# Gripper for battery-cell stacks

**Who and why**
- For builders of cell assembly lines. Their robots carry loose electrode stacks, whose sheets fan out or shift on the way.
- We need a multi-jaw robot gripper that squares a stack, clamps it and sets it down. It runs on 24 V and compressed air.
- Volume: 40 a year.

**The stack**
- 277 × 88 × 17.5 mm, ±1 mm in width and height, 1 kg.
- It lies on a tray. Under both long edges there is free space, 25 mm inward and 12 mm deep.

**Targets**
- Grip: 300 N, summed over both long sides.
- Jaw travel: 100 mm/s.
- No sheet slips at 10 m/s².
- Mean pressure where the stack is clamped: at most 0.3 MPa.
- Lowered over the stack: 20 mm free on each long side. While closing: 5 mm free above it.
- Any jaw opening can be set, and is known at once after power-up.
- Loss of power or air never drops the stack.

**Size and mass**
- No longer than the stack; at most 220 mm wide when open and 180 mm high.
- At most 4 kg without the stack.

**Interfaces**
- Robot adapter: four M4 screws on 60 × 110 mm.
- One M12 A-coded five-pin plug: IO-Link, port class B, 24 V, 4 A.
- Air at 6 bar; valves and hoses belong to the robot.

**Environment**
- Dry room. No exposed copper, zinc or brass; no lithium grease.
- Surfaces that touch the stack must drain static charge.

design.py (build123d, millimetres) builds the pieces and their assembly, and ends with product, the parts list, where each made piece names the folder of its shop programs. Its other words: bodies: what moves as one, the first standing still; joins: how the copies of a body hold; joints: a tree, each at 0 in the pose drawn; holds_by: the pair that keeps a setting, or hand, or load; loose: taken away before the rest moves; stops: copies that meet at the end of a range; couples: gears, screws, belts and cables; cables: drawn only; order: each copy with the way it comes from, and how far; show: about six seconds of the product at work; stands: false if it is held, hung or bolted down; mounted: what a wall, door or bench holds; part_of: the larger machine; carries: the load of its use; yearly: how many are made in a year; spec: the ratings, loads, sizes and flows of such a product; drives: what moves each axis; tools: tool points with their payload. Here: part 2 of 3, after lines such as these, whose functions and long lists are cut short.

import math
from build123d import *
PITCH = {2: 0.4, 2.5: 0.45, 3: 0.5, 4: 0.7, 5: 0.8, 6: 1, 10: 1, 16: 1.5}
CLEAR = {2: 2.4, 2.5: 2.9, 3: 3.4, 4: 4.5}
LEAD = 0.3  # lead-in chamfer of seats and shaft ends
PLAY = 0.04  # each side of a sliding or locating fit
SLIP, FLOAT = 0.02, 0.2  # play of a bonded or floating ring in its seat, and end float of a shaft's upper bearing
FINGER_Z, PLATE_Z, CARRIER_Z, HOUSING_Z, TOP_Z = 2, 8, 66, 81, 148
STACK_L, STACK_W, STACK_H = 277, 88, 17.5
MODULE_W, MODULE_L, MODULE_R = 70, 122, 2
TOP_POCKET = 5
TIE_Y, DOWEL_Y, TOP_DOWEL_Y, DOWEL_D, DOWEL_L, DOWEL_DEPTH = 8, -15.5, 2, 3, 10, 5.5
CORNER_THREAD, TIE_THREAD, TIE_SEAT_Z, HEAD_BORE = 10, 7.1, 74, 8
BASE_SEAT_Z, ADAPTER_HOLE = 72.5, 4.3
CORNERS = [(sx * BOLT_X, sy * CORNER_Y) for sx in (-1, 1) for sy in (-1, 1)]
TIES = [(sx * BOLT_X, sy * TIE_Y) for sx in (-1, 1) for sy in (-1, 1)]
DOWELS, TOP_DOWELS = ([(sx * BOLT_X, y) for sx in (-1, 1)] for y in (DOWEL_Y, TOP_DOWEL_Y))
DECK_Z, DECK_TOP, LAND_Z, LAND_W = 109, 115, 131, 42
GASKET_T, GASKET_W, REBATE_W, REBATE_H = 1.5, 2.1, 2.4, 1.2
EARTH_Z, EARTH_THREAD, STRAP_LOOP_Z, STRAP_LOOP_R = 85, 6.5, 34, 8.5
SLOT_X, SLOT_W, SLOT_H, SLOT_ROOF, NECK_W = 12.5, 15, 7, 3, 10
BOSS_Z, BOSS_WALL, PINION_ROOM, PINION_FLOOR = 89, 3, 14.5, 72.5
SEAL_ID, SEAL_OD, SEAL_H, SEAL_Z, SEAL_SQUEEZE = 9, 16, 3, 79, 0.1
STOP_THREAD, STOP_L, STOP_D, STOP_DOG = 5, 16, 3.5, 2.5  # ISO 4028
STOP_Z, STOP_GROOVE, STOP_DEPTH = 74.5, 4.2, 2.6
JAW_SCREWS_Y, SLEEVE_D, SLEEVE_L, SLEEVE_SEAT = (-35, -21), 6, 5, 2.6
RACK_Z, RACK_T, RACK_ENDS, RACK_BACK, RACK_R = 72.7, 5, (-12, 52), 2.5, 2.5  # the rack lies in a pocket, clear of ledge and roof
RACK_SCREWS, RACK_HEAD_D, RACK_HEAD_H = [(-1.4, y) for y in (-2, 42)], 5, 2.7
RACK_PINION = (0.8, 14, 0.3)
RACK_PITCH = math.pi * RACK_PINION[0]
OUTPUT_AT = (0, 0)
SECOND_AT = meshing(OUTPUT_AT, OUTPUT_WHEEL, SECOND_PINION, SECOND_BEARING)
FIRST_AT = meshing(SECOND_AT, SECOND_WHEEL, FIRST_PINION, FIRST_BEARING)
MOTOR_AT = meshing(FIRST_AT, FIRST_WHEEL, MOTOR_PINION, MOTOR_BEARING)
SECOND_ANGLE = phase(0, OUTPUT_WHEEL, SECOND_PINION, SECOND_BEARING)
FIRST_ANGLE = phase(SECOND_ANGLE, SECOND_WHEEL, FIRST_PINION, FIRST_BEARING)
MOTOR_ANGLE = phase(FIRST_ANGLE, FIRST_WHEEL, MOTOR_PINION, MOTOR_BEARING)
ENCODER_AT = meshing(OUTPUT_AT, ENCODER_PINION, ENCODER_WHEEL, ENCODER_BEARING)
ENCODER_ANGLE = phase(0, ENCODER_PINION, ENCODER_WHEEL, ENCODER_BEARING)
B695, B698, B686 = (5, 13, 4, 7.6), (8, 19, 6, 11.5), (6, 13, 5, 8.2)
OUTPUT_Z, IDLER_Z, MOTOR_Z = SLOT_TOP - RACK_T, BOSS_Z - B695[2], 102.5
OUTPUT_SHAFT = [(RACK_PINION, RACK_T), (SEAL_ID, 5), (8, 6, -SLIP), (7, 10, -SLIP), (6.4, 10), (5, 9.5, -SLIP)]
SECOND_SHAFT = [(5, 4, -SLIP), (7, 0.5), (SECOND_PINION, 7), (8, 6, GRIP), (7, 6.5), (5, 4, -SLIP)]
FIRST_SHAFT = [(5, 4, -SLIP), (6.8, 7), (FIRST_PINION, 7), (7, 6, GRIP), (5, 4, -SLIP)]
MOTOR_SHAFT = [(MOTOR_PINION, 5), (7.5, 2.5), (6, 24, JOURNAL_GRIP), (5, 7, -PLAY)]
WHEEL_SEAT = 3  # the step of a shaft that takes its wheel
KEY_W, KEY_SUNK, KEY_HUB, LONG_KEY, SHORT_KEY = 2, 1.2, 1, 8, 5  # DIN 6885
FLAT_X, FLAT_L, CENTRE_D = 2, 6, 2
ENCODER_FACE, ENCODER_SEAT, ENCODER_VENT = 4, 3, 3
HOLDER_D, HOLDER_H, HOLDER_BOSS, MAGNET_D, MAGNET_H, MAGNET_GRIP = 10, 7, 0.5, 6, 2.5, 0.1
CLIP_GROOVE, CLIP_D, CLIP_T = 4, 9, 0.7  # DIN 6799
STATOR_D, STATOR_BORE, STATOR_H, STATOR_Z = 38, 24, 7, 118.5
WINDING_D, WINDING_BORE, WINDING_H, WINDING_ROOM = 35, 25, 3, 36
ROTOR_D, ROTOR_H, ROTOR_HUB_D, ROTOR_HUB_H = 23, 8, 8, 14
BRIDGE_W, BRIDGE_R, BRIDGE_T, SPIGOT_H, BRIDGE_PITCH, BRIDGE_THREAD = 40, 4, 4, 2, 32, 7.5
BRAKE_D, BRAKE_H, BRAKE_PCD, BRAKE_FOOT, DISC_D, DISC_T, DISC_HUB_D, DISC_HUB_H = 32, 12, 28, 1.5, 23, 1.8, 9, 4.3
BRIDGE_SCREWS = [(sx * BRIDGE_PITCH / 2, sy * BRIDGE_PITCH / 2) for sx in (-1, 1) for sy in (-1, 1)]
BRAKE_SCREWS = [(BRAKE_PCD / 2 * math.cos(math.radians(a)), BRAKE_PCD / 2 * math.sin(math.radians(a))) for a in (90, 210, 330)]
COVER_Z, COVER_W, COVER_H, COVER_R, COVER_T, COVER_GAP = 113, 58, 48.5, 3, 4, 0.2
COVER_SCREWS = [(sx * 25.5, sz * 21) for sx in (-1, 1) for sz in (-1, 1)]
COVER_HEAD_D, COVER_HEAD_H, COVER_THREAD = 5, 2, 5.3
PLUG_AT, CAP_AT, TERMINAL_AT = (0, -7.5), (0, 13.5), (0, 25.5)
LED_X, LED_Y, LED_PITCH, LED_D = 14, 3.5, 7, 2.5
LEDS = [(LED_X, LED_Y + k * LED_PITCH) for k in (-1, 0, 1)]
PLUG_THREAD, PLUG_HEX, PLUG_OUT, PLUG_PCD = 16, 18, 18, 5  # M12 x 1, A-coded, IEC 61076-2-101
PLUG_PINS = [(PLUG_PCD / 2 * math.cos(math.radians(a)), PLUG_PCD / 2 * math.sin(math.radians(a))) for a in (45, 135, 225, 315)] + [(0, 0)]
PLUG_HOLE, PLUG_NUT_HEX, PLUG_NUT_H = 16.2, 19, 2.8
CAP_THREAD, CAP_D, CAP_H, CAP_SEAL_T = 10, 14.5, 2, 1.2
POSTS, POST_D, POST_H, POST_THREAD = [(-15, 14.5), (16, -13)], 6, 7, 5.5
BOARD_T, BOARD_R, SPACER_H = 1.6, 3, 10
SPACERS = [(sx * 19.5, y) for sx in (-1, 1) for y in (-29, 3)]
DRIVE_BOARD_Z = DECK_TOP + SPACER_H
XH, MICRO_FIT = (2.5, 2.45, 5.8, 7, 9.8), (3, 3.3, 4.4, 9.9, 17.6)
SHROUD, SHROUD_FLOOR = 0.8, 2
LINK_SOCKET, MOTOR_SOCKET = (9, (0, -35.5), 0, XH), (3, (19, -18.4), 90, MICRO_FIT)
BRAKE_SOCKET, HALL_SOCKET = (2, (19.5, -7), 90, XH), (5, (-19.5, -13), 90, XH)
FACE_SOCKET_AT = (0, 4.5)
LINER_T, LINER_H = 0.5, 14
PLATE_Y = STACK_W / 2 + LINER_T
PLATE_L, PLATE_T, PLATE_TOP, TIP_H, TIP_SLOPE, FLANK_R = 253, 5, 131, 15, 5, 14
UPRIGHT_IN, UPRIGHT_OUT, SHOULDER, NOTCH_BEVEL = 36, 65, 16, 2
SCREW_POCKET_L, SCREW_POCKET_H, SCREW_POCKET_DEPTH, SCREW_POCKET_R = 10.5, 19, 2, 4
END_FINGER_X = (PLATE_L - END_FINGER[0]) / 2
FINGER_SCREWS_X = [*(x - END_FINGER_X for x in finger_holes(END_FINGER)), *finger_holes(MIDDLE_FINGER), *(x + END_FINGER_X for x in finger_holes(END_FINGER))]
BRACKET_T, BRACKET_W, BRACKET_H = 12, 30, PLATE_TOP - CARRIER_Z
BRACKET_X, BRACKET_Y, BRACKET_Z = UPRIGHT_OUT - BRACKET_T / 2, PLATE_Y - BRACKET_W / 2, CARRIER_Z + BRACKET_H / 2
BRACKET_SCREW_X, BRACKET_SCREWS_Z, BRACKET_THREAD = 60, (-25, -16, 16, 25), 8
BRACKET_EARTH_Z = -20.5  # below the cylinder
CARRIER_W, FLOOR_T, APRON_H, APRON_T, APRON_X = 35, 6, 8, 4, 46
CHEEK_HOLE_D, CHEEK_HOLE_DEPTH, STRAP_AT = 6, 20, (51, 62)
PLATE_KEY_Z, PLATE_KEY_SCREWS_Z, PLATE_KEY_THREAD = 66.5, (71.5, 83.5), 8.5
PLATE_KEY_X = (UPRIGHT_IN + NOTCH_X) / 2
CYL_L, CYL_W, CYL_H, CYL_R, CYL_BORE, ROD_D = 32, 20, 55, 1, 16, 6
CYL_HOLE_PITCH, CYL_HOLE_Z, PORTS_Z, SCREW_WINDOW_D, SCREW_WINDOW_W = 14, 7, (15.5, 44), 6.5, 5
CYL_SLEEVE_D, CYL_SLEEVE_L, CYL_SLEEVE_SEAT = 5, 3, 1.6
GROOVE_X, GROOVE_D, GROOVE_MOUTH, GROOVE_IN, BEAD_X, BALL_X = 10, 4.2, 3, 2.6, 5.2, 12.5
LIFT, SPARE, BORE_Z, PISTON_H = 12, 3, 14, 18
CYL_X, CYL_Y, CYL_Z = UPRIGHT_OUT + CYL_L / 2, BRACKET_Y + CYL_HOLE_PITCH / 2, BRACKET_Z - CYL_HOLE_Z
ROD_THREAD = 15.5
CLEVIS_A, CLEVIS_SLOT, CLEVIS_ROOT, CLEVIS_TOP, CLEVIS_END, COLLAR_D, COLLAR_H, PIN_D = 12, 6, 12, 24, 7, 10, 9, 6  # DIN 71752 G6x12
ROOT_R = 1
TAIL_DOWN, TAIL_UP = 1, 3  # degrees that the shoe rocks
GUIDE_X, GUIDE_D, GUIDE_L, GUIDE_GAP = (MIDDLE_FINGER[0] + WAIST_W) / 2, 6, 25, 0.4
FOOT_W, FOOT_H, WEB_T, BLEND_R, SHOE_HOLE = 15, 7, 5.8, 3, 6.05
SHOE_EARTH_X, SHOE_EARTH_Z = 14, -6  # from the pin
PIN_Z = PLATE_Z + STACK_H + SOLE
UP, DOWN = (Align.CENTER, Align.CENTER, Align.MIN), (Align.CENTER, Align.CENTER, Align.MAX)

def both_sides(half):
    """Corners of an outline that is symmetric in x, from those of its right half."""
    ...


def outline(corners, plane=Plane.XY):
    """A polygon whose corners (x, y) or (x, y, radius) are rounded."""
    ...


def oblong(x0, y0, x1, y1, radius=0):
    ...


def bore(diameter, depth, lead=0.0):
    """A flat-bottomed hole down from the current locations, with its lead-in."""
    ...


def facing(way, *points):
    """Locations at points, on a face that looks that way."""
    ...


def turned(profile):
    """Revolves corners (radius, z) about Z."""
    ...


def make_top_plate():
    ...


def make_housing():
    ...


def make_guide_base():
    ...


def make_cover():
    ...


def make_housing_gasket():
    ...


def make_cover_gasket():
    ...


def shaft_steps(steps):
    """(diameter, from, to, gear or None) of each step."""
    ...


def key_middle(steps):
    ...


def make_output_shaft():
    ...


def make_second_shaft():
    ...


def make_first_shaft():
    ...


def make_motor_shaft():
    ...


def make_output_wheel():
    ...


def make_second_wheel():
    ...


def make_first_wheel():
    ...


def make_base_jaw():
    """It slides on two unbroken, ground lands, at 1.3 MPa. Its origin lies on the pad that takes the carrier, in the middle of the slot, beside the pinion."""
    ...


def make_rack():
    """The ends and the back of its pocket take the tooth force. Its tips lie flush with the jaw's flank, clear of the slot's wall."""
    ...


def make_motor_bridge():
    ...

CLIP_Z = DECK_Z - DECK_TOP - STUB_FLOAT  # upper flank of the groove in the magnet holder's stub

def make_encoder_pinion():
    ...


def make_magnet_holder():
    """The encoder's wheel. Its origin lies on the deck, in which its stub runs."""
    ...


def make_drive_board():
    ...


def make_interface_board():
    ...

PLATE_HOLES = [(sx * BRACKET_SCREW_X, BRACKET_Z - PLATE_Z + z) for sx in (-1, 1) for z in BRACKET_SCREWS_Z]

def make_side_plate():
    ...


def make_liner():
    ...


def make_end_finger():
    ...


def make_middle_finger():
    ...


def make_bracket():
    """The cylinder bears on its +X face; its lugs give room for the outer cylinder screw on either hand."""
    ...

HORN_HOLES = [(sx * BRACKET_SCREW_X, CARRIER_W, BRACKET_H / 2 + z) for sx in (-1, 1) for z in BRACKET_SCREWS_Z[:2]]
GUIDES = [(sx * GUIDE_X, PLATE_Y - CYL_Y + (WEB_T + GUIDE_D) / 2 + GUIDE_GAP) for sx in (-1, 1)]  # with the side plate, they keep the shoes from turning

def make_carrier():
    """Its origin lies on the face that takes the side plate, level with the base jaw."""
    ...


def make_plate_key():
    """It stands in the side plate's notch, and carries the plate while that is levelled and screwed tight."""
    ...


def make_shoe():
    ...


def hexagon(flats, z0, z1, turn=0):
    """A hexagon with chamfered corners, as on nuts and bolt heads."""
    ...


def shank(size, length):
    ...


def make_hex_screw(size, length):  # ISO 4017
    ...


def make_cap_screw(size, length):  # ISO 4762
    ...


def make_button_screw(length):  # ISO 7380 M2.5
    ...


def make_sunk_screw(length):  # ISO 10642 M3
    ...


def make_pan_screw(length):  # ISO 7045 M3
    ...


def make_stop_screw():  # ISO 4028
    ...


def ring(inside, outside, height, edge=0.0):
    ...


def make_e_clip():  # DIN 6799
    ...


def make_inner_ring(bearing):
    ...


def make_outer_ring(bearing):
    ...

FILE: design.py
def make_shaft_seal():
    with BuildPart() as part:
        lip, rim = SEAL_ID / 2 - SEAL_SQUEEZE, SEAL_OD / 2 + SEAL_SQUEEZE
        turned([(lip + 1, 0), (rim, 0), (rim, SEAL_H), (rim - 1, SEAL_H), (rim - 1, 1), (lip + 1.3, 1), (lip + 0.8, SEAL_H - 0.5), (lip, SEAL_H - 0.5), (lip, SEAL_H - 1)])
    return part.part


def make_parallel_key(length):  # DIN 6885 A
    with BuildPart() as part:
        with BuildSketch(Plane.YZ):
            SlotOverall(length, KEY_W, rotation=90)
        extrude(amount=KEY_W)
    return part.part


def make_stator():
    with BuildPart() as part:
        Cylinder(STATOR_D / 2 - PLAY / 2, STATOR_H, align=UP)
        with BuildSketch(Plane.XY.offset(-WINDING_H)):
            with PolarLocations((WINDING_D + WINDING_BORE) / 4 - 0.1, 12):
                RectangleRounded((WINDING_D - WINDING_BORE) / 2 - 0.4, 6.2, 1.5)
        extrude(amount=STATOR_H + 2 * WINDING_H)
        Cylinder(STATOR_BORE / 2, STATOR_H, align=UP, mode=Mode.SUBTRACT)
    return part.part


def make_rotor():
    with BuildPart() as part:
        Cylinder(ROTOR_HUB_D / 2, ROTOR_HUB_H, align=UP)
        with Locations((0, 0, ROTOR_HUB_H / 2)):
            Cylinder(ROTOR_D / 2, ROTOR_H)
            with PolarLocations(ROTOR_D / 2, 14):
                Box(3, 0.8, ROTOR_H, mode=Mode.SUBTRACT)
        Cylinder(B686[0] / 2 + PLAY / 2, ROTOR_HUB_H, align=UP, mode=Mode.SUBTRACT)
    return part.part


def make_brake_body():
    with BuildPart() as part:
        Cylinder(BRAKE_D / 2, BRAKE_H, align=UP)
        Cylinder(DISC_HUB_D / 2 + 0.5, BRAKE_H, align=UP, mode=Mode.SUBTRACT)
        with Locations((0, 0, BRAKE_FOOT)):
            Cylinder(DISC_D / 2 + 0.5, DISC_T + 0.2, align=UP, mode=Mode.SUBTRACT)
        with Locations(*((x, y, BRAKE_H) for x, y in BRAKE_SCREWS)):
            bore(2.2, BRAKE_H)
    return part.part


def make_brake_disc():
    with BuildPart() as part:
        Cylinder(DISC_D / 2, DISC_T, align=UP)
        Cylinder(DISC_HUB_D / 2, DISC_HUB_H, align=UP)
        with BuildSketch():
            Circle(MOTOR_SHAFT[-1][0] / 2)
            with Locations((FLAT_X + SLIP, 0)):
                Rectangle(DISC_HUB_D, DISC_HUB_D, align=(Align.MIN, Align.CENTER), mode=Mode.SUBTRACT)
        extrude(amount=DISC_HUB_H, mode=Mode.SUBTRACT)
    return part.part


def make_spacer():
    body = hexagon(5.5, 0, SPACER_H)
    with BuildPart() as part:
        add(body)
        shank(3, 5)
        with Locations((0, 0, SPACER_H)):
            bore(3, 6)
    return part.part


def make_header(header):
    poles, _, _, (pitch, end, width, height, _) = header
    length = (poles - 1) * pitch + 2 * end
    with BuildPart() as part:
        Box(length, width, height, align=UP)
        with Locations((0, 0, SHROUD_FLOOR)):
            Box(length - 2 * SHROUD, width - 2 * SHROUD, height, align=UP, mode=Mode.SUBTRACT)
            with Locations((0, -width / 2)):
                Box(1.4, width, height, align=UP, mode=Mode.SUBTRACT)
            with Locations((0, width / 2, 1)):
                Box(2.2, width, 1.5, align=UP, mode=Mode.SUBTRACT)
    return part.part


def make_lead_plug(header):
    poles, _, _, (pitch, end, outside, height, mated) = header
    length, width = (poles - 1) * pitch + 2 * (end - SHROUD), outside - 2 * SHROUD
    with BuildPart() as part:
        with Locations((0, 0, SHROUD_FLOOR)):
            Box(length, width, mated - SHROUD_FLOOR, align=UP)
            with Locations((0, -width / 2)):
                Box(1.2, 2 * SHROUD, height - SHROUD_FLOOR, align=UP)
        extrude(outline([(width / 2, SHROUD_FLOOR + 1.1), (width / 2 + 0.35, SHROUD_FLOOR + 2.4), (width / 2, SHROUD_FLOOR + 2.4)], Plane.YZ), 1, both=True)
        with Locations((0, 0, mated)):
            Box(length + 2 * SHROUD, width, 1, align=DOWN)
    return part.part


PLUG_BACK, INSERT_D, INSERT_TOP = COVER_T + POST_H, 8.4, 9


def make_plug_shell():
    nut = hexagon(PLUG_HEX, 0, 2.5, 30)
    with BuildPart() as part:
        add(nut)
        turned([(0, 1 - PLUG_BACK), (PLUG_THREAD / 2, 1 - PLUG_BACK), (PLUG_THREAD / 2, 2.5), (7.6, 4), (6.5, 5.5), (6.5, 6.3), (5.4, 6.3), (5.4, 7.3), (6, 7.9), (6, 13.5), (5.3, 14.2), (5.3, PLUG_OUT), (0, PLUG_OUT)])
        with Locations((0, 0, PLUG_OUT)):
            bore(INSERT_D + 0.6, PLUG_OUT + PLUG_BACK)
        with Locations((0, 0, -COVER_T)):
            bore(INSERT_D + 3, POST_H)
    return part.part


def make_plug_nut():
    body = hexagon(PLUG_NUT_HEX, 0, PLUG_NUT_H)
    with BuildPart() as part:
        add(body)
        Cylinder(PLUG_THREAD / 2, PLUG_NUT_H, align=UP, mode=Mode.SUBTRACT)
    return part.part


def make_plug_insert():
    with BuildPart() as part:
        turned([(0, -PLUG_BACK), (INSERT_D / 2 + 1.5, -PLUG_BACK), (INSERT_D / 2 + 1.5, -COVER_T), (INSERT_D / 2 + 0.3, -COVER_T), (INSERT_D / 2 + 0.3, PLUG_OUT - 0.3), (INSERT_D / 2, PLUG_OUT - 0.3), (INSERT_D / 2, INSERT_TOP), (0, INSERT_TOP)])
        with Locations((0, -INSERT_D / 2 + 0.3, INSERT_TOP)):
            Cylinder(0.55, PLUG_OUT - INSERT_TOP - 1, align=UP)  # A-coding key
        with Locations(*((x, y, INSERT_TOP) for x, y in PLUG_PINS)):
            bore(1, INSERT_TOP + PLUG_BACK)
    return part.part


def make_plug_pin():
    with BuildPart() as part:
        turned([(0, -PLUG_BACK - 3), (0.5, -PLUG_BACK - 3), (0.5, PLUG_OUT - 2.5, 0.4), (0, PLUG_OUT - 2.5)])
    return part.part


def make_service_cap():
    with BuildPart() as part:
        turned([(0, -COVER_T - 1), (CAP_THREAD / 2, -COVER_T - 1), (CAP_THREAD / 2, CAP_SEAL_T), (CAP_D / 2, CAP_SEAL_T), (CAP_D / 2, CAP_SEAL_T + CAP_H / 2, 0.6), (CAP_D / 4, CAP_SEAL_T + CAP_H, 8), (0, CAP_SEAL_T + CAP_H)])
        with Locations((0, 0, CAP_SEAL_T + CAP_H)):
            Box(8, 0.8, 0.8, align=DOWN, mode=Mode.SUBTRACT)
    return part.part


def make_light_pipe():
    with BuildPart() as part:
        turned([(0, 2 - PLUG_BACK), (LED_D / 2 - 0.1, 2 - PLUG_BACK), (LED_D / 2 - 0.1, -COVER_T), (LED_D / 2 - SLIP, LEAD - COVER_T), (LED_D / 2 - SLIP, 0), (LED_D / 2 + 0.2, 0), (LED_D / 2 + 0.2, 0.5, 0.4), (0, 0.5)])
    return part.part


LUG_T, LUG_REACH = 0.8, 8


def make_cable_lug():
    with BuildPart() as part:
        Cylinder(3, LUG_T, align=UP)
        Box(2.8, LUG_REACH, LUG_T, align=(Align.CENTER, Align.MAX, Align.MIN))
        with Locations((0, -LUG_REACH, 0)):
            Box(2.8, 3.5, 2.4, align=(Align.CENTER, Align.MIN, Align.MIN))
        Cylinder(1.6, LUG_T, align=UP, mode=Mode.SUBTRACT)
    return part.part


def make_cylinder_body():
    """Its origin lies on the rod's end; the ports face +X."""
    with BuildPart() as part:
        with BuildSketch():
            RectangleRounded(CYL_L, CYL_W, CYL_R)
            with GridLocations(2 * GROOVE_X, CYL_W - 2 * GROOVE_IN, 2, 2):
                Circle(GROOVE_D / 2, mode=Mode.SUBTRACT)
            with GridLocations(2 * GROOVE_X, CYL_W, 2, 2):
                Rectangle(GROOVE_MOUTH, 2 * GROOVE_IN, mode=Mode.SUBTRACT)
            with GridLocations(2 * BEAD_X, CYL_W, 2, 2):
                Circle(0.4, mode=Mode.SUBTRACT)
        extrude(amount=CYL_H)
        with Locations((0, 0, BORE_Z)):
            Cylinder(CYL_BORE / 2, PISTON_H + LIFT + SPARE, align=UP, mode=Mode.SUBTRACT)
        Cylinder(ROD_D / 2 + PLAY, BORE_Z, align=UP, mode=Mode.SUBTRACT)
        seam = [(CYL_BORE / 2 - 0.8, CYL_H), (CYL_BORE / 2 - 0.1, CYL_H - 1), (CYL_BORE / 2 + 0.3, CYL_H - 1), (CYL_BORE / 2 + 0.8, CYL_H)]
        revolve(outline(seam, Plane.XZ), Axis.Z, mode=Mode.SUBTRACT)
        with Locations((-BALL_X, 0, CYL_H), (BALL_X, 0, CYL_H)):
            bore(3, 4, LEAD)
        with facing((1, 0, 0), *((CYL_L / 2, sy * CYL_HOLE_PITCH / 2, CYL_HOLE_Z) for sy in (-1, 1))):
            bore(CLEAR[4], CYL_L)
        with facing((-1, 0, 0), *((-CYL_L / 2, sy * CYL_HOLE_PITCH / 2, CYL_HOLE_Z) for sy in (-1, 1))):
            bore(CYL_SLEEVE_D, CYL_SLEEVE_SEAT)
        with Locations((0, 0, CYL_HOLE_Z)), GridLocations(2 * GROOVE_X, CYL_W - 2 * GROOVE_IN, 2, 2):
            Cylinder(SCREW_WINDOW_D / 2, SCREW_WINDOW_W, rotation=(0, 90, 0), mode=Mode.SUBTRACT)
        with facing((1, 0, 0), *((CYL_L / 2, 0, z) for z in PORTS_Z)):
            bore(5, 5, LEAD)  # M5 air ports
            bore(2, CYL_L / 2)
    return part.part


ROD_END = CYL_Z - LIFT - ROD_THREAD


def make_piston_rod():
    """Its origin lies on the threaded end."""
    foot, r, bumper = CYL_Z + BORE_Z + SPARE - ROD_END, CYL_BORE / 2 - PLAY / 2, 4
    with BuildPart() as part:
        turned([(0, 0), (ROD_D / 2 - 0.6, 0), (ROD_D / 2, 0.6), (ROD_D / 2, ROD_THREAD - 1.2), (ROD_D / 2 - 0.7, ROD_THREAD - 1), (ROD_D / 2 - 0.7, ROD_THREAD), (ROD_D / 2, ROD_THREAD),
                (ROD_D / 2, foot), (5.5, foot), (5.5, foot + bumper), (r, foot + bumper), (r, foot + PISTON_H - bumper), (5.5, foot + PISTON_H - bumper), (5.5, foot + PISTON_H), (0, foot + PISTON_H)])
        with Locations((0, -ROD_D / 2, ROD_THREAD), (0, ROD_D / 2, ROD_THREAD)):
            Box(ROD_D, 1, 3, align=UP, mode=Mode.SUBTRACT)  # spanner flats
    return part.part


def make_lock_nut():  # ISO 4035 M6
    body = hexagon(10, 0, 3)
    with BuildPart() as part:
        add(body)
        Cylinder(ROD_D / 2, 3, align=UP, mode=Mode.SUBTRACT)
    return part.part


def make_clevis():
    """Its origin lies on the pin."""
    half, shoulder = CLEVIS_A / 2, CLEVIS_TOP - COLLAR_H
    with BuildPart() as part:
        with BuildSketch(Plane.XZ):
            with BuildLine():
                Polyline((-half, 1.8 - CLEVIS_END), (-half, shoulder), (half, shoulder), (half, 1.8 - CLEVIS_END))
                ThreePointArc((half, 1.8 - CLEVIS_END), (0, -CLEVIS_END), (-half, 1.8 - CLEVIS_END))
            make_face()
            Circle(PIN_D / 2, mode=Mode.SUBTRACT)
        extrude(amount=half, both=True)
        turned([(0, shoulder), (half - 0.2, shoulder), (COLLAR_D / 2, shoulder + 0.8), (COLLAR_D / 2, CLEVIS_TOP - 0.4), (COLLAR_D / 2 - 0.4, CLEVIS_TOP), (0, CLEVIS_TOP)])
        extrude(outline(oblong(-CLEVIS_SLOT / 2, -CLEVIS_ROOT, CLEVIS_SLOT / 2, CLEVIS_ROOT, ROOT_R), Plane.YZ), half, both=True, mode=Mode.SUBTRACT)
        with Locations((0, 0, CLEVIS_ROOT)):
            Cylinder(ROD_D / 2, CLEVIS_TOP, align=UP, mode=Mode.SUBTRACT)
    return part.part


LEAF_T, RIVET_D = 0.5, 4


def make_clevis_pin():
    half, r = CLEVIS_A / 2, PIN_D / 2 - PLAY / 2
    head = half + LEAF_T
    with BuildPart() as part:
        revolve(outline([(0, -half - 2.5), (r - 0.8, -half - 2.5), (r, -half - 1.5), (r, half), (RIVET_D / 2, half), (RIVET_D / 2, head), (r, head), (r, head + 0.7), (r - 0.8, head + 1.3), (0, head + 1.3)]), Axis.Y)
    return part.part


def make_pin_clip():
    """The spring of the folding bolt: its leaf lies on the fork's +Y cheek, and its clip snaps round the collar."""
    half, wide, clip_z, clip_h, r = CLEVIS_A / 2, 5.5, 17, 6, COLLAR_D / 2
    throat, tip = (2.9, -3.2), (4.85, -7.45)
    with BuildPart() as part:
        with BuildSketch(Plane.XY.offset(clip_z)):
            Circle(r + LEAF_T)
            Polygon(throat, tip, (tip[0] + LEAF_T, tip[1] + LEAF_T / 2), (throat[0] + LEAF_T, throat[1]), align=None)
            mirror(about=Plane.YZ)
            Circle(r - 0.1, mode=Mode.SUBTRACT)
            Polygon(*both_sides([tip, throat]), align=None, mode=Mode.SUBTRACT)
        extrude(amount=clip_h)
        strap = [(half, 0), (half + LEAF_T, 0), (half + LEAF_T, clip_z - 1), (r + LEAF_T, clip_z + 1), (r + 0.05, clip_z + 1), (r + 0.05, clip_z + 0.5), (half, clip_z - 1.3)]
        extrude(outline(strap, Plane.YZ), 2.5, both=True)
        extrude(outline(both_sides([(wide, -wide, wide - 0.1), (wide, CLEVIS_ROOT)]), Plane.XZ.offset(-half)), -LEAF_T)
        for x in (-wide, wide - LEAF_T):
            extrude(outline([(half, 0), (half + LEAF_T, 0), (half + 2.2, CLEVIS_ROOT), (half, CLEVIS_ROOT)], Plane.YZ.offset(x)), LEAF_T)
        with facing((0, 1, 0), (0, half + LEAF_T, 0)):
            bore(RIVET_D, LEAF_T)
    return part.part


def make_stack():
    with BuildPart() as part:
        Box(STACK_L, STACK_W, STACK_H, align=UP)
    return part.part


# ---- Places

FLIP, OUTWARD, INWARD = Rot(180, 0, 0), Rot(90, 0, 0), Rot(-90, 0, 0)
JAWS = [Rot(0, 0, 0), Rot(0, 0, 180)]  # near, far
HANDS = [(-1, Rot(0, 0, 180)), (1, Rot(0, 0, 0))]
RODS = [jaw * Pos(sx * CYL_X, -CYL_Y, 0) for jaw in JAWS for sx, _ in HANDS]
HOLD_DOWNS = [jaw * Pos(sx * CYL_X, -CYL_Y, 0) * hand for jaw in JAWS for sx, hand in HANDS]
OUTPUT = Pos(*OUTPUT_AT)
SECOND = Pos(*SECOND_AT) * Rot(0, 0, SECOND_ANGLE)
FIRST = Pos(*FIRST_AT) * Rot(0, 0, FIRST_ANGLE)
MOTOR = Pos(*MOTOR_AT) * Rot(0, 0, MOTOR_ANGLE)
ENCODER = Pos(*ENCODER_AT, DECK_TOP) * Rot(0, 0, ENCODER_ANGLE)
COVER = Pos(0, -MODULE_L / 2, COVER_Z) * OUTWARD
FACE_SOCKET = COVER * Pos(*FACE_SOCKET_AT, -PLUG_BACK - BOARD_T - XH[2] / 2) * Rot(-90, 0, 0)
HOUSING_LUGS = [jaw * Pos(MODULE_W / 2, 0, EARTH_Z) * Rot(90, 90, 0) for jaw in JAWS]
CARRIER_LUGS = [jaw * Pos(STRAP_AT[0], CARRIER_W - PLATE_Y, STRAP_AT[1]) * OUTWARD * Rot(0, 180, 0) for jaw in JAWS]
SHOE_LUGS = [jaw * Pos(sx * (CYL_X + SHOE_EARTH_X), WEB_T / 2 - CYL_Y, PIN_Z + SHOE_EARTH_Z) * INWARD for jaw in JAWS for sx, _ in HANDS]
BRACKET_LUGS = [jaw * Location(Plane((sx * UPRIGHT_OUT, -BRACKET_Y, BRACKET_Z + BRACKET_EARTH_Z), x_dir=(0, 0, sx), z_dir=(sx, 0, 0))) for jaw in JAWS for sx, _ in HANDS]
EARTH_LUGS = HOUSING_LUGS + CARRIER_LUGS + SHOE_LUGS + BRACKET_LUGS
BRAKE_Z, ROTOR_BEARINGS_Z = LAND_Z + BRIDGE_T, (DECK_TOP - B686[2], DECK_TOP + ROTOR_HUB_H)
ENCODER_Z = OUTPUT_Z + sum(step[1] for step in OUTPUT_SHAFT) - ENCODER_SEAT


def level(z):
    return Pos(0, 0, z)


def on_board(header):
    return Pos(*header[1], DRIVE_BOARD_Z + BOARD_T) * Rot(0, 0, header[2])


def seat_z(steps, foot):
    return foot + shaft_steps(steps)[WHEEL_SEAT][1]


def key_place(steps, foot):
    return Pos(steps[WHEEL_SEAT][0] / 2 - KEY_SUNK, 0, foot + key_middle(steps))


SMALL_BEARINGS = [SECOND * level(IDLER_Z), FIRST * level(IDLER_Z), OUTPUT * level(DECK_Z), SECOND * level(DECK_Z), FIRST * level(DECK_Z)]

if __name__ == "__main__":
    housing_gasket, base_jaw, carrier, side_plate, liner = make_housing_gasket(), make_base_jaw(), make_carrier(), make_side_plate(), make_liner()
    end_finger, middle_finger, bracket, plate_key, shoe = make_end_finger(), make_middle_finger(), make_bracket(), make_plate_key(), make_shoe()
    cylinder, piston_rod, lock_nut, clevis, clevis_pin, pin_clip = make_cylinder_body(), make_piston_rod(), make_lock_nut(), make_clevis(), make_clevis_pin(), make_pin_clip()
    inner_695, outer_695, inner_686, outer_686 = make_inner_ring(B695), make_outer_ring(B695), make_inner_ring(B686), make_outer_ring(B686)
    hex_3x6, hex_3x10, hex_3x12, hex_4x40 = make_hex_screw(3, 6), make_hex_screw(3, 10), make_hex_screw(3, 12), make_hex_screw(4, 40)
    cap_2x16, cap_25x6, cap_3x6, cap_3x10 = make_cap_screw(2, 16), make_cap_screw(2.5, 6), make_cap_screw(3, 6), make_cap_screw(3, 10)
    cap_4x16, cap_4x80, sunk_3x12, pan_3x6 = make_cap_screw(4, 16), make_cap_screw(4, 80), make_sunk_screw(12), make_pan_screw(6)
    dowel, stop_screw, sleeve = ring(0, DOWEL_D, DOWEL_L, LEAD), make_stop_screw(), ring(4.2, SLEEVE_D, SLEEVE_L, LEAD)
    shoe_guide, cap_3x30, button_25x6 = ring(3.2, GUIDE_D, GUIDE_L), make_cap_screw(3, 30), make_button_screw(6)
    rack, cylinder_sleeve = make_rack(), ring(4.1, CYL_SLEEVE_D, CYL_SLEEVE_L, LEAD / 2)
    short_key, spacer, light_pipe, plug_pin, cable_lug, link_plug = make_parallel_key(SHORT_KEY), make_spacer(), make_light_pipe(), make_plug_pin(), make_cable_lug(), make_lead_plug(LINK_SOCKET)
    assembly = Compound(children=[
        level(TOP_Z) * make_top_plate(),  # Top plate-1
        level(HOUSING_Z) * make_housing(),  # Housing-1
        level(HOUSING_Z) * make_guide_base(),  # Guide base-1
        *[level(z) * housing_gasket for z in (HOUSING_Z + REBATE_H - GASKET_T, TOP_Z - REBATE_H)],  # Housing gasket
        *[Pos(x, y, z - DOWEL_L / 2) * dowel for z, places in ((HOUSING_Z, DOWELS), (TOP_Z, TOP_DOWELS)) for x, y in places],  # Dowel
        *[Pos(x, y, BASE_SEAT_Z) * FLIP * cap_4x16 for x, y in CORNERS],  # Base screw
        *[Pos(x, y, TIE_SEAT_Z) * FLIP * cap_4x80 for x, y in TIES],  # Tie screw
        *[jaw * Pos(SLOT_X, 0, CARRIER_Z) * base_jaw for jaw in JAWS],  # Base jaw
        *[jaw * Pos(SLOT_X, 0, RACK_Z) * rack for jaw in JAWS],  # Rack
        *[jaw * Pos(SLOT_X + x, y, RACK_Z + RACK_T - RACK_HEAD_H) * cap_25x6 for jaw in JAWS for x, y in RACK_SCREWS],  # Rack screw
        *[jaw * Pos(SLOT_X + SLOT_W / 2 - STOP_DOG + STOP_L, 0, STOP_Z) * Rot(0, 90, 0) * stop_screw for jaw in JAWS],  # Stop screw
        OUTPUT * level(OUTPUT_Z) * make_output_shaft(),  # Output shaft-1
        OUTPUT * level(seat_z(OUTPUT_SHAFT, OUTPUT_Z)) * make_output_wheel(),  # Output wheel-1
        OUTPUT * key_place(OUTPUT_SHAFT, OUTPUT_Z) * make_parallel_key(LONG_KEY),  # Long key-1
        SECOND * level(IDLER_Z) * make_second_shaft(),  # Second shaft-1
        SECOND * level(seat_z(SECOND_SHAFT, IDLER_Z)) * make_second_wheel(),  # Second wheel-1
        SECOND * key_place(SECOND_SHAFT, IDLER_Z) * short_key,  # Short key-1
        FIRST * level(IDLER_Z) * make_first_shaft(),  # First shaft-1
        FIRST * level(seat_z(FIRST_SHAFT, IDLER_Z)) * make_first_wheel(),  # First wheel-1
        FIRST * key_place(FIRST_SHAFT, IDLER_Z) * short_key,  # Short key-2
        OUTPUT * level(SEAL_Z) * make_shaft_seal(),  # Shaft seal-1
        OUTPUT * level(BOSS_Z - B698[2]) * make_inner_ring(B698),  # Output bearing inner-1
        OUTPUT * level(BOSS_Z - B698[2]) * make_outer_ring(B698),  # Output bearing outer-1
        *[place * inner_695 for place in SMALL_BEARINGS],  # Gear bearing inner
        *[place * outer_695 for place in SMALL_BEARINGS],  # Gear bearing outer
        *[MOTOR * level(z) * inner_686 for z in ROTOR_BEARINGS_Z],  # Rotor bearing inner
        *[MOTOR * level(z) * outer_686 for z in ROTOR_BEARINGS_Z],  # Rotor bearing outer
        MOTOR * level(MOTOR_Z) * make_motor_shaft(),  # Motor shaft-1
        MOTOR * level(DECK_TOP) * make_rotor(),  # Rotor-1
        Pos(*MOTOR_AT, STATOR_Z) * make_stator(),  # Stator-1
        Pos(*MOTOR_AT, LAND_Z) * make_motor_bridge(),  # Motor bridge-1
        *[Pos(*MOTOR_AT, BRAKE_Z) * Pos(x, y) * cap_3x10 for x, y in BRIDGE_SCREWS],  # Bridge screw
        Pos(*MOTOR_AT, BRAKE_Z) * make_brake_body(),  # Brake body-1
        MOTOR * level(BRAKE_Z + BRAKE_FOOT + 0.1) * make_brake_disc(),  # Brake disc-1
        *[Pos(*MOTOR_AT, BRAKE_Z + BRAKE_H) * Pos(x, y) * cap_2x16 for x, y in BRAKE_SCREWS],  # Brake screw
        OUTPUT * level(ENCODER_Z) * make_encoder_pinion(),  # Encoder pinion-1
        ENCODER * make_magnet_holder(),  # Magnet holder-1
        ENCODER * level(HOLDER_H - MAGNET_H) * ring(0, MAGNET_D, MAGNET_H, 0.2),  # Encoder magnet-1
        ENCODER * level(CLIP_Z - CLIP_T) * make_e_clip(),  # Encoder clip-1
        *[Pos(x, y, DECK_TOP) * spacer for x, y in SPACERS],  # Spacer
        level(DRIVE_BOARD_Z) * make_drive_board(),  # Drive board-1
        *[Pos(x, y, DRIVE_BOARD_Z + BOARD_T) * cap_3x6 for x, y in SPACERS],  # Drive board screw
        on_board(LINK_SOCKET) * make_header(LINK_SOCKET),  # Link socket-1
        on_board(MOTOR_SOCKET) * make_header(MOTOR_SOCKET),  # Motor socket-1
        on_board(BRAKE_SOCKET) * make_header(BRAKE_SOCKET),  # Brake socket-1
        on_board(HALL_SOCKET) * make_header(HALL_SOCKET),  # Hall socket-1
        FACE_SOCKET * make_header(LINK_SOCKET),  # Interface socket-1
        *[place * link_plug for place in (on_board(LINK_SOCKET), FACE_SOCKET)],  # Link plug
        on_board(MOTOR_SOCKET) * make_lead_plug(MOTOR_SOCKET),  # Motor plug-1
        on_board(BRAKE_SOCKET) * make_lead_plug(BRAKE_SOCKET),  # Brake plug-1
        on_board(HALL_SOCKET) * make_lead_plug(HALL_SOCKET),  # Hall plug-1
        COVER * make_cover(),  # Cover-1
        COVER * level(-COVER_T - REBATE_H) * make_cover_gasket(),  # Cover gasket-1
        *[COVER * Pos(x, y, -COVER_HEAD_H) * button_25x6 for x, y in COVER_SCREWS],  # Cover screw
        COVER * Pos(*PLUG_AT) * make_plug_shell(),  # Plug shell-1
        COVER * Pos(*PLUG_AT, -COVER_T) * FLIP * make_plug_nut(),  # Plug nut-1
        COVER * Pos(*PLUG_AT) * make_plug_insert(),  # Plug insert-1
        *[COVER * Pos(*PLUG_AT) * Pos(x, y) * plug_pin for x, y in PLUG_PINS],  # Plug pin
        COVER * Pos(*CAP_AT) * make_service_cap(),  # Service cap-1
        COVER * Pos(*CAP_AT) * ring(CAP_THREAD, CAP_D, CAP_SEAL_T + 0.2),  # Cap seal-1
        *[COVER * Pos(x, y) * light_pipe for x, y in LEDS],  # Light pipe
        COVER * level(-PLUG_BACK - BOARD_T) * make_interface_board(),  # Interface board-1
        *[COVER * Pos(x, y, -PLUG_BACK - BOARD_T) * FLIP * cap_25x6 for x, y in POSTS],  # Interface board screw
        *[jaw * Pos(0, -PLATE_Y, CARRIER_Z) * carrier for jaw in JAWS],  # Carrier
        *[jaw * Pos(SLOT_X, y, CARRIER_Z - SLEEVE_SEAT) * sleeve for jaw in JAWS for y in JAW_SCREWS_Y],  # Centring sleeve
        *[jaw * Pos(SLOT_X, y, CARRIER_Z - FLOOR_T) * FLIP * cap_4x16 for jaw in JAWS for y in JAW_SCREWS_Y],  # Carrier screw
        *[jaw * Pos(x, y - PLATE_Y, CARRIER_Z - FLOOR_T) * FLIP * shoe_guide for jaw in JAWS for x, y in GUIDES],  # Shoe guide
        *[jaw * Pos(x, y - PLATE_Y, CARRIER_Z - FLOOR_T - GUIDE_L) * FLIP * cap_3x30 for jaw in JAWS for x, y in GUIDES],  # Guide screw
        *[jaw * Pos(sx * PLATE_KEY_X, -PLATE_Y, PLATE_KEY_Z) * OUTWARD * plate_key for jaw in JAWS for sx, _ in HANDS],  # Plate key
        *[jaw * Pos(sx * PLATE_KEY_X, -PLATE_Y - PLATE_T, z) * OUTWARD * sunk_3x12 for jaw in JAWS for sx, _ in HANDS for z in PLATE_KEY_SCREWS_Z],  # Key screw
        *[jaw * Pos(sx * BRACKET_X, -BRACKET_Y, BRACKET_Z) * hand * bracket for jaw in JAWS for sx, hand in HANDS],  # Bracket

        *[jaw * Pos(x, y - PLATE_Y, CARRIER_Z + z) * INWARD * hex_3x12 for jaw in JAWS for x, y, z in HORN_HOLES],  # Bracket screw
        *[jaw * Pos(sx * BRACKET_SCREW_X, BRACKET_W - PLATE_Y, BRACKET_Z + z) * INWARD * hex_3x6 for jaw in JAWS for sx, _ in HANDS for z in BRACKET_SCREWS_Z[2:]],  # Blanking screw
        *[jaw * Pos(0, -PLATE_Y, PLATE_Z) * side_plate for jaw in JAWS],  # Side plate
        *[jaw * Pos(x, SCREW_POCKET_DEPTH - PLATE_Y - PLATE_T, PLATE_Z + z) * OUTWARD * hex_3x10 for jaw in JAWS for x, z in PLATE_HOLES],  # Plate screw
        *[jaw * Pos(0, -PLATE_Y, PLATE_Z + LINER_H / 2) * INWARD * liner for jaw in JAWS],  # Liner
        *[jaw * Pos(sx * END_FINGER_X, -PLATE_Y - PLATE_T / 2, FINGER_Z) * end_finger for jaw in JAWS for sx, _ in HANDS],  # End finger
        *[jaw * Pos(0, -PLATE_Y - PLATE_T / 2, FINGER_Z) * middle_finger for jaw in JAWS],  # Middle finger
        *[jaw * Pos(x, -PLATE_Y - PLATE_T / 2, FINGER_Z) * FLIP * hex_3x12 for jaw in JAWS for x in FINGER_SCREWS_X],  # Finger screw
        *[place * level(CYL_Z) * cylinder for place in HOLD_DOWNS],  # Cylinder
        *[place * Pos(CYL_L / 2, sy * CYL_HOLE_PITCH / 2, BRACKET_Z) * Rot(0, 90, 0) * Rot(0, 0, 30) * hex_4x40 for place in HOLD_DOWNS for sy in (-1, 1)],  # Cylinder screw
        *[place * Pos(-(CYL_L + CYL_SLEEVE_L) / 2, sy * CYL_HOLE_PITCH / 2, BRACKET_Z) * Rot(0, 90, 0) * cylinder_sleeve for place in HOLD_DOWNS for sy in (-1, 1)],  # Cylinder sleeve
        *[place * level(ROD_END) * piston_rod for place in RODS],  # Piston rod
        *[place * level(PIN_Z + CLEVIS_TOP) * lock_nut for place in RODS],  # Lock nut
        *[place * level(PIN_Z) * clevis for place in RODS],  # Clevis
        *[place * level(PIN_Z) * clevis_pin for place in RODS],  # Clevis pin
        *[place * level(PIN_Z) * pin_clip for place in RODS],  # Pin clip
        *[place * level(PIN_Z) * shoe for place in HOLD_DOWNS],  # Shoe
        *[place * cable_lug for place in EARTH_LUGS],  # Earth lug
        *[place * level(LUG_T) * pan_3x6 for place in EARTH_LUGS],  # Earth screw
        level(PLATE_Z) * make_stack(),  # Cell stack-1
    ])


# ---- Product

def copies(name, *numbers):
    return [f"{name}-{n}" for n in numbers]


def share(name, each, k):
    """The copies of a piece that belong to the jaw or hold-down k, counted from 0."""
    return copies(name, *range(k * each + 1, (k + 1) * each + 1))


def made(folder, material, finish):
    return {"folder": folder, "material": material, "finish": finish}


def bought(name, finish="stainless steel", **more):
    return {"bought": name, "finish": finish, **more}


def thread(male, size, z0, z1):
    return {"male": male, "d": size, "pitch": PITCH[size], "from": [0, 0, z0], "to": [0, 0, z1]}


def put(names, way, travel):
    return {"put": [names] if isinstance(names, str) else names, "from": list(way), "travel": travel}


def bearing(name, n):
    return [f"{name} bearing inner-{n}", f"{name} bearing outer-{n}"]


def point(place):
    return list(place.position)


ALUMINIUM, GEAR_STEEL, JAW_STEEL, ACETAL = "aluminium 7075-T6", "case-hardening steel 16MnCr5", "alloy steel 42CrMo4", "acetal (POM)"
SILVER = "#dcdcde anodised aluminium"  # covered joint faces and threads on the way to earth are masked, and get a conductive conversion coat
CYLINDER = "double-acting compact pneumatic cylinder, bore 16, stroke 15, 6 bar, with centring seats, copper-free"
FRAMELESS = "frameless brushless motor 38 x 7, 24 V 40 W, 0.045 Nm/A, 0.08 Nm rated, 0.16 Nm peak, with Hall sensors"
BRAKE = "spring-applied holding brake 32 x 12, 0.14 Nm, 24 V 5 W"
M12_PLUG = "M12 panel plug, A-coded, 5 pins, 4 A, M16x1.5 front mount with seal and nut"
SPRING_BOLT = "folding spring bolt ES 6x12 for a DIN 71752 clevis"
ABOVE, BELOW, FRONT, BEHIND = (0, 0, 1), (0, 0, -1), (0, -1, 0), (0, 1, 0)
SIDES = [("near", 0, -1), ("far", 1, 1)]  # name, number, the way it opens along Y
STATIONS = ["near left", "near right", "far right", "far left"]
ROCKS = [[-TAIL_DOWN, TAIL_UP] if point(place)[0] > 0 else [-TAIL_UP, TAIL_DOWN] for place in RODS]  # about +Y


def jaw_copies(k):
    counts = {"Base jaw": 1, "Rack": 1, "Rack screw": 2, "Carrier": 1, "Centring sleeve": 2, "Carrier screw": 2, "Shoe guide": 2, "Guide screw": 2, "Plate key": 2, "Key screw": 4, "Bracket": 2, "Bracket screw": 4, "Blanking screw": 4, "Side plate": 1,
              "Plate screw": 8, "Liner": 1, "End finger": 2, "Middle finger": 1, "Finger screw": 11, "Cylinder": 2, "Cylinder screw": 4, "Cylinder sleeve": 4}
    return [c for name, each in counts.items() for c in share(name, each, k)] + [c for name in ("Earth lug", "Earth screw") for c in copies(name, k + 3, 2 * k + 9, 2 * k + 10)]


def earth_steps(n, way):
    return [put(f"Earth lug-{n}", way, 10), put(f"Earth screw-{n}", way, 10)]


def base_jaw_steps(name, k, sy):
    return [
        {"group": f"{name} base jaw", "steps": [{"put": share("Base jaw", 1, k)}, put(share("Rack", 1, k), ABOVE, 10), put(share("Rack screw", 2, k), ABOVE, 10)]},
        put(f"@{name} base jaw", (0, sy, 0), 120), put(share("Stop screw", 1, k), (-sy, 0, 0), 20)]


def jaw_steps(name, k, sy):
    out, inward = (0, sy, 0), (0, -sy, 0)
    return [
        {"group": f"{name} carrier", "steps": [
            {"put": share("Carrier", 1, k)}, put(share("Centring sleeve", 2, k), ABOVE, 10), put(share("Plate key", 2, k), out, 10), put(share("Key screw", 4, k), out, 15),
            put(share("Bracket", 2, k), out, 40), put(share("Bracket screw", 4, k), inward, 15), put(share("Blanking screw", 4, k), inward, 10),
            *earth_steps(k + 3, inward),
            *[step for n in (2 * k, 2 * k + 1) for step in earth_steps(n + 9, (math.copysign(1, point(RODS[n])[0]), 0, 0))]]},
        put(f"@{name} carrier", BELOW, 80), put(share("Carrier screw", 2, k), BELOW, 30)]


def plate_steps(name, k, sy):
    return [
        {"group": f"{name} plate", "steps": [
            {"put": share("Side plate", 1, k)}, put(share("Liner", 1, k), (0, -sy, 0), 10),
            put(share("End finger", 2, k) + share("Middle finger", 1, k), BELOW, 10), put(share("Finger screw", 11, k), BELOW, 15)]},
        put(f"@{name} plate", (0, sy, 0), 60), put(share("Plate screw", 8, k), (0, sy, 0), 15)]


def hold_down_steps(name, k):
    x, y, _ = point(RODS[k])
    out, inward = (math.copysign(1, x), 0, 0), (0, -math.copysign(1, y), 0)
    return [
        {"group": f"{name} hold-down", "steps": [
            {"put": [f"Cylinder-{k + 1}", f"Piston rod-{k + 1}"]}, put(f"Lock nut-{k + 1}", BELOW, 20), put(f"Clevis-{k + 1}", BELOW, 20),
            put(f"Shoe-{k + 1}", BELOW, 25), put([f"Clevis pin-{k + 1}", f"Pin clip-{k + 1}"], inward, 20),
            *earth_steps(k + 5, inward)]},
        put(share("Cylinder sleeve", 2, k), out, 10), put(f"@{name} hold-down", out, 120), put(share("Cylinder screw", 2, k), out, 45),
        put(f"Shoe guide-{k + 1}", BELOW, 40), put(f"Guide screw-{k + 1}", BELOW, 40)]


def radial(angle):
    return (math.cos(math.radians(angle)), math.sin(math.radians(angle)), 0)


def key_and_wheel(angle, key, wheel_copy):
    return [put(key, radial(angle), 10), put(wheel_copy, ABOVE, 40)]


def pole(header, k, place=None):
    """Where core k leaves a mated plug."""
    poles, _, _, (pitch, _, _, _, mated) = header
    return point((place or on_board(header)) * Pos((k - (poles - 1) / 2) * pitch, 0, mated))


def lead(diameter, colour, *way):
    return {"d": diameter, "finish": f"{colour} plastic", "through": [["frame", list(at), list(direction)] for at, direction in way]}


def link_core(k, colour):
    """Its loop under the top plate lets the cover come off far enough to be unplugged."""
    start, end, r = pole(LINK_SOCKET, k, FACE_SOCKET), pole(LINK_SOCKET, k), 4.3
    x, top, turn = end[0], TOP_Z + TOP_POCKET - 1.2, -22
    return lead(1.3, colour, (start, ABOVE), ((x, start[1], top - r), ABOVE), ((x, start[1] + r, top), BEHIND), ((x, turn, top), BEHIND), ((x, turn + r, top - r), BELOW),
                ((x, turn, top - 2 * r), FRONT), ((x, end[1] + r, top - 2 * r), FRONT), ((x, end[1], top - 3 * r), BELOW), (end, BELOW))


def stator_way(x, r):
    """Out of the winding, under the bridge and up in front of it."""
    y = MOTOR_AT[1] - BRIDGE_W / 2 + 1
    return [((x, MOTOR_AT[1] - WINDING_D / 2, LEAD_Z), FRONT), ((x, y, LEAD_Z), FRONT), ((x, y - r, LEAD_Z + r), ABOVE)]


def phase_core(k, colour):
    x, end = MOTOR_AT[0] + 1.7 * k, pole(MOTOR_SOCKET, k)
    return lead(1.5, colour, *stator_way(x, 6), (((x + end[0]) / 2 + 1, end[1] + 9, 151), (0.5, -1, 0)), (end, BELOW))


def hall_lead():
    """Five cores in one sleeve; they fan out only at the plug."""
    return lead(2.2, "grey", *stator_way(MOTOR_AT[0] - 3.5, 7.5), ((-8, -4, 146), (-1, -0.8, 0)), (pole(HALL_SOCKET, 2), BELOW))


def brake_core(k, colour):
    return lead(1.1, colour, ((MOTOR_AT[0] + 5 + 2 * k, MOTOR_AT[1] - BRAKE_D / 2 + 1, 143), FRONT), ((17 + 2 * k, 3, 143), (0.3, -1, 0)), (pole(BRAKE_SOCKET, k), BELOW))


def earth_strap(name, k):
    """It hangs in a loop that is long enough for the jaw's whole stroke."""
    top, end = (point(lugs[k] * Pos(0, -LUG_REACH, 1.2)) for lugs in (HOUSING_LUGS, CARRIER_LUGS))
    across = [end[0] - top[0], end[1] - top[1], 0]
    return {"d": 1.5, "finish": "black rubber", "through": [
        ["frame", top, [0, 0, -1]], ["frame", [*top[:2], STRAP_LOOP_Z + STRAP_LOOP_R], [0, 0, -1]],
        [f"{name} jaw", [top[0] + across[0] / 2, top[1] + across[1] / 2, STRAP_LOOP_Z], across],
        [f"{name} jaw", [*end[:2], STRAP_LOOP_Z + STRAP_LOOP_R], [0, 0, 1]], [f"{name} jaw", end, [0, 0, 1]]]}


def shoe_lead(name, k):
    """It leads the shoe's charge past the piston seals to the bracket, round the inner side of the clevis and with slack for the lift."""
    start, end = (point(lugs[k] * Pos(0, -LUG_REACH, 1.2)) for lugs in (SHOE_LUGS, BRACKET_LUGS))
    x, y, _ = point(RODS[k])
    out, inward, jaw = math.copysign(1, x), -math.copysign(1, y), f"{name.split()[0]} jaw"
    return {"d": 1.1, "finish": "black rubber", "through": [
        [f"{name} shoe", start, [0, 0, 1]], [jaw, [end[0] + 16 * out, end[1] + 5.5 * inward, end[2] - 2], [-out, 0, 0]], [jaw, end, [0, -inward, 0]]]}


LEAD_Z = STATOR_Z + STATOR_H + 1.7
MM_A_DEGREE = RACK_PINION[1] * RACK_PITCH / 360

product = {
    "name": "Cell-stack gripper",
    "yearly": 40,
    "pieces": {
        "Top plate": made("top_plate", ALUMINIUM, "#9b9b9d anodised aluminium"),
        "Housing": made("housing", ALUMINIUM, SILVER),
        "Guide base": made("guide_base", ALUMINIUM, "#303032 anodised aluminium"),  # only seats and threads are masked; the base jaws are ground to suit the coated slots
        "Cover": made("cover", ALUMINIUM, SILVER),
        "Housing gasket": made("housing_gasket", "rubber NBR", "black rubber"),
        "Cover gasket": made("cover_gasket", "rubber NBR", "black rubber"),
        "Base jaw": made("base_jaw", JAW_STEEL, "blackened steel"),
        "Rack": made("rack", GEAR_STEEL, "blackened steel"),
        "Output shaft": made("output_shaft", GEAR_STEEL, "steel"),
        "Second shaft": made("second_shaft", GEAR_STEEL, "steel"),
        "First shaft": made("first_shaft", GEAR_STEEL, "steel"),
        "Motor shaft": made("motor_shaft", GEAR_STEEL, "steel"),
        "Output wheel": made("output_wheel", GEAR_STEEL, "steel"),
        "Second wheel": made("second_wheel", GEAR_STEEL, "steel"),
        "First wheel": made("first_wheel", GEAR_STEEL, "steel"),
        "Motor bridge": made("motor_bridge", ALUMINIUM, "aluminium"),
        "Encoder pinion": made("encoder_pinion", ALUMINIUM, "aluminium"),
        "Magnet holder": made("magnet_holder", ACETAL, "white plastic"),
        "Drive board": made("drive_board", "FR4", "green"),
        "Interface board": made("interface_board", "FR4", "green"),
        "Carrier": made("carrier", ALUMINIUM, SILVER),
        "Plate key": made("plate_key", "stainless steel 303", "stainless steel"),
        "Bracket": made("bracket", ALUMINIUM, SILVER),
        "Side plate": made("side_plate", ALUMINIUM, SILVER),
        "Liner": made("liner", "rubber NBR", "black rubber"),  # a static-dissipative compound
        "End finger": made("end_finger", "stainless steel 303", "stainless steel"),
        "Middle finger": made("middle_finger", "stainless steel 303", "stainless steel"),
        "Shoe": made("shoe", ACETAL, "#4a4a4c plastic"),  # a static-dissipative grade
        "Stator": bought(FRAMELESS, "copper", material="steel", grams=48),
        "Rotor": bought(FRAMELESS, "steel", material="steel", grams=24),
        "Brake body": bought(BRAKE, "blackened steel", material="steel", grams=52),
        "Brake disc": bought(BRAKE, "steel", material="steel", grams=5),
        "Output bearing inner": bought("BEARING 698"), "Output bearing outer": bought("BEARING 698"),
        "Gear bearing inner": bought("BEARING 695"), "Gear bearing outer": bought("BEARING 695"),
        "Rotor bearing inner": bought("BEARING 686"), "Rotor bearing outer": bought("BEARING 686"),
        "Shaft seal": bought("radial shaft seal 9 x 16 x 3, NBR", "black rubber", material="rubber NBR", grams=0.6),
        "Long key": bought("parallel key DIN 6885 A 2 x 2 x 8", "steel", material="steel", grams=0.2),
        "Short key": bought("parallel key DIN 6885 A 2 x 2 x 5", "steel", material="steel", grams=0.15),
        "Encoder magnet": bought("MAGNET 6x2.5", "nickel"),  # magnetised across its diameter
        "Encoder clip": bought("DIN6799 4"),
        "Spacer": bought("hexagon spacer M3 x 10, male-female", material="stainless steel", grams=2, threads=[thread(True, 3, 0, -5), thread(False, 3, SPACER_H, SPACER_H - 6)]),
        "Link socket": bought("JST XH header B9B-XH-A, 3 A a pole", "white plastic", material="PA6", grams=1.2),
        "Interface socket": bought("JST XH side-entry header S9B-XH-A, 3 A a pole", "white plastic", material="PA6", grams=1.2),
        "Motor socket": bought("Molex Micro-Fit header 43650-0315, 5 A", "black plastic", material="PA6", grams=0.9),
        "Brake socket": bought("JST XH header B2B-XH-A, 3 A", "white plastic", material="PA6", grams=0.3),
        "Hall socket": bought("JST XH header B5B-XH-A, 3 A", "white plastic", material="PA6", grams=0.7),
        "Link plug": bought("JST XH plug XHP-9", "white plastic", material="PA6", grams=0.9),
        "Motor plug": bought("Molex Micro-Fit plug 43645-0300", "black plastic", material="PA6", grams=0.8),
        "Brake plug": bought("JST XH plug XHP-2", "white plastic", material="PA6", grams=0.2),
        "Hall plug": bought("JST XH plug XHP-5", "white plastic", material="PA6", grams=0.5),
        "Plug shell": bought(M12_PLUG, material="stainless steel", grams=18, threads=[thread(True, PLUG_THREAD, 0, 1 - PLUG_BACK)]),
        "Plug nut": bought(M12_PLUG, material="stainless steel", grams=2.5, threads=[thread(False, PLUG_THREAD, PLUG_NUT_H, 0)]),
        "Plug insert": bought(M12_PLUG, "black plastic", material="PA6", grams=1.5),
        "Plug pin": bought(M12_PLUG, "gold", material="phosphor bronze", grams=0.2),
        "Service cap": bought("slotted screw plug M10x1", material="stainless steel", grams=6, threads=[thread(True, CAP_THREAD, 0, -COVER_T - 1)]),
        "Cap seal": bought("sealing washer 10 x 14.5 x 1.4, NBR", "black rubber", material="rubber NBR", grams=0.2),
        "Light pipe": bought("light pipe 2.5 x 9", "#7fe06a plastic", material="PC", grams=0.1),
        "Cylinder": bought(CYLINDER, "#18181a anodised aluminium", material="aluminium", grams=66),
        "Piston rod": bought(CYLINDER, material="stainless steel", grams=20, threads=[thread(True, ROD_D, 0, ROD_THREAD - 1.2)]),
        "Lock nut": bought("ISO4035 M6"),
        "Clevis": bought("clevis DIN 71752 G6x12", material="stainless steel", grams=14, threads=[thread(False, ROD_D, CLEVIS_TOP, CLEVIS_ROOT)]),
        "Clevis pin": bought(SPRING_BOLT, material="stainless steel", grams=3.5),
        "Pin clip": bought(SPRING_BOLT, material="stainless spring steel 301", grams=1.5, flexible=True),
        "Centring sleeve": bought("centring sleeve 6 x 4.2 x 5", material="stainless steel", grams=0.6),
        "Cylinder sleeve": bought("centring sleeve 5 x 4.1 x 3", material="stainless steel", grams=0.15),
        "Earth lug": bought("ring cable lug M3, tinned", "tin", material="copper", grams=0.4),
        "Shoe guide": bought("round spacer 6 x 3.2 x 25", "#18181a anodised aluminium", material="aluminium", grams=1.4),
        "Stop screw": bought("dog-point set screw ISO 4028 M5 x 16, 45H", "blackened steel", material="hardened steel", grams=1.9, threads=[thread(True, STOP_THREAD, 0, STOP_DOG - STOP_L)]),
        "Dowel": bought("ISO2338 3x10"),
        "Guide screw": bought("ISO4762 M3x30"),
        "Base screw": bought("ISO4762 M4x16"), "Tie screw": bought("ISO4762 M4x80"), "Carrier screw": bought("ISO4762 M4x16"),
        "Bridge screw": bought("ISO4762 M3x10"), "Brake screw": bought("ISO4762 M2x16"), "Drive board screw": bought("ISO4762 M3x6"),
        "Cover screw": bought("ISO7380 M2.5x6"), "Interface board screw": bought("ISO4762 M2.5x6"), "Rack screw": bought("ISO4762 M2.5x6"),
        "Key screw": bought("ISO10642 M3x12"), "Earth screw": bought("ISO7045 M3x6"),
        "Bracket screw": bought("ISO4017 M3x12"), "Blanking screw": bought("ISO4017 M3x6"), "Plate screw": bought("ISO4017 M3x10"),
        "Finger screw": bought("ISO4017 M3x12"), "Cylinder screw": bought("ISO4017 M4x40"),
        "Cell stack": bought("electrode stack 277 x 88 x 17.5, the workpiece", "#7fd4ee plastic", material="electrode foil and separator", grams=1000, prop=True),
    },
    "bodies": {
        "frame": ["Top plate-1", "Housing-1", "Guide base-1"],
        **{f"{name} jaw": jaw_copies(k) for name, k, _ in SIDES},
        "output shaft": ["Output shaft-1", "Output wheel-1", "Long key-1", "Output bearing inner-1", "Gear bearing inner-3", "Encoder pinion-1"],
        "encoder wheel": ["Magnet holder-1", "Encoder magnet-1", "Encoder clip-1"],
        "second shaft": ["Second shaft-1", "Second wheel-1", "Short key-1", *copies("Gear bearing inner", 1, 4)],
        "first shaft": ["First shaft-1", "First wheel-1", "Short key-2", *copies("Gear bearing inner", 2, 5)],
        "rotor": ["Motor shaft-1", "Rotor-1", "Brake disc-1", *copies("Rotor bearing inner", 1, 2)],
        **{f"{name} rod": [f"{piece}-{k + 1}" for piece in ("Piston rod", "Lock nut", "Clevis", "Clevis pin", "Pin clip")] for k, name in enumerate(STATIONS)},
        **{f"{name} shoe": [f"Shoe-{k + 1}", f"Earth lug-{k + 5}", f"Earth screw-{k + 5}"] for k, name in enumerate(STATIONS)},
        "stack": ["Cell stack-1"],
    },
    "joins": [
        # All wheels are keyed. Two are pressed on at the bench; the output wheel goes on in the guide base, with retaining compound
        *[[f"{name} wheel-1", f"{name} shaft-1", "press"] for name in ("Second", "First")], ["Output wheel-1", "Output shaft-1", "glue"],
        # Each shaft is located by its lower bearing, and the outer ring of its upper one floats; no press force passes through the balls
        ["Output bearing inner-1", "Output shaft-1", "glue"], ["Output bearing outer-1", "Guide base-1", "press"], ["Shaft seal-1", "Guide base-1", "press"],
        *[[f"Gear bearing inner-{k + 1}", f"{name} shaft-1", "glue"] for k, name in enumerate(("Second", "First", "Output", "Second", "First"))],
        *[[f"Gear bearing outer-{n}", "Guide base-1", "press"] for n in (1, 2)],
        *[[f"Rotor bearing inner-{n}", "Motor shaft-1", "press"] for n in (1, 2)], ["Rotor bearing outer-1", "Housing-1", "glue"],
        ["Stator-1", "Housing-1", "glue"], ["Rotor-1", "Motor shaft-1", "glue"],
        ["Encoder pinion-1", "Output shaft-1", "glue"], ["Encoder magnet-1", "Magnet holder-1", "press"], ["Encoder clip-1", "Magnet holder-1", "snap"],
        *[[name, "Housing-1", "glue"] for name in (*copies("Housing gasket", 1, 2), "Cover gasket-1")],
        *[[f"Dowel-{n}", "Guide base-1" if n < 3 else "Housing-1", "press"] for n in range(1, 5)],
        *[[f"Light pipe-{n}", "Cover-1", "glue"] for n in (1, 2, 3)],
        *[[f"Plug pin-{n}", "Interface board-1", "solder"] for n in range(1, 6)],
        *[[f"{name} socket-1", "Drive board-1", "solder"] for name in ("Link", "Motor", "Brake", "Hall")], ["Interface socket-1", "Interface board-1", "solder"],
        *[[f"{name} plug-1", f"{name} socket-1", "snap"] for name in ("Link", "Motor", "Brake", "Hall")], ["Link plug-2", "Interface socket-1", "snap"],
        *[[f"Liner-{n}", f"Side plate-{n}", "glue"] for n in (1, 2)],
        *[[f"Pin clip-{n}", f"Clevis-{n}", "snap"] for n in range(1, 5)],
    ],
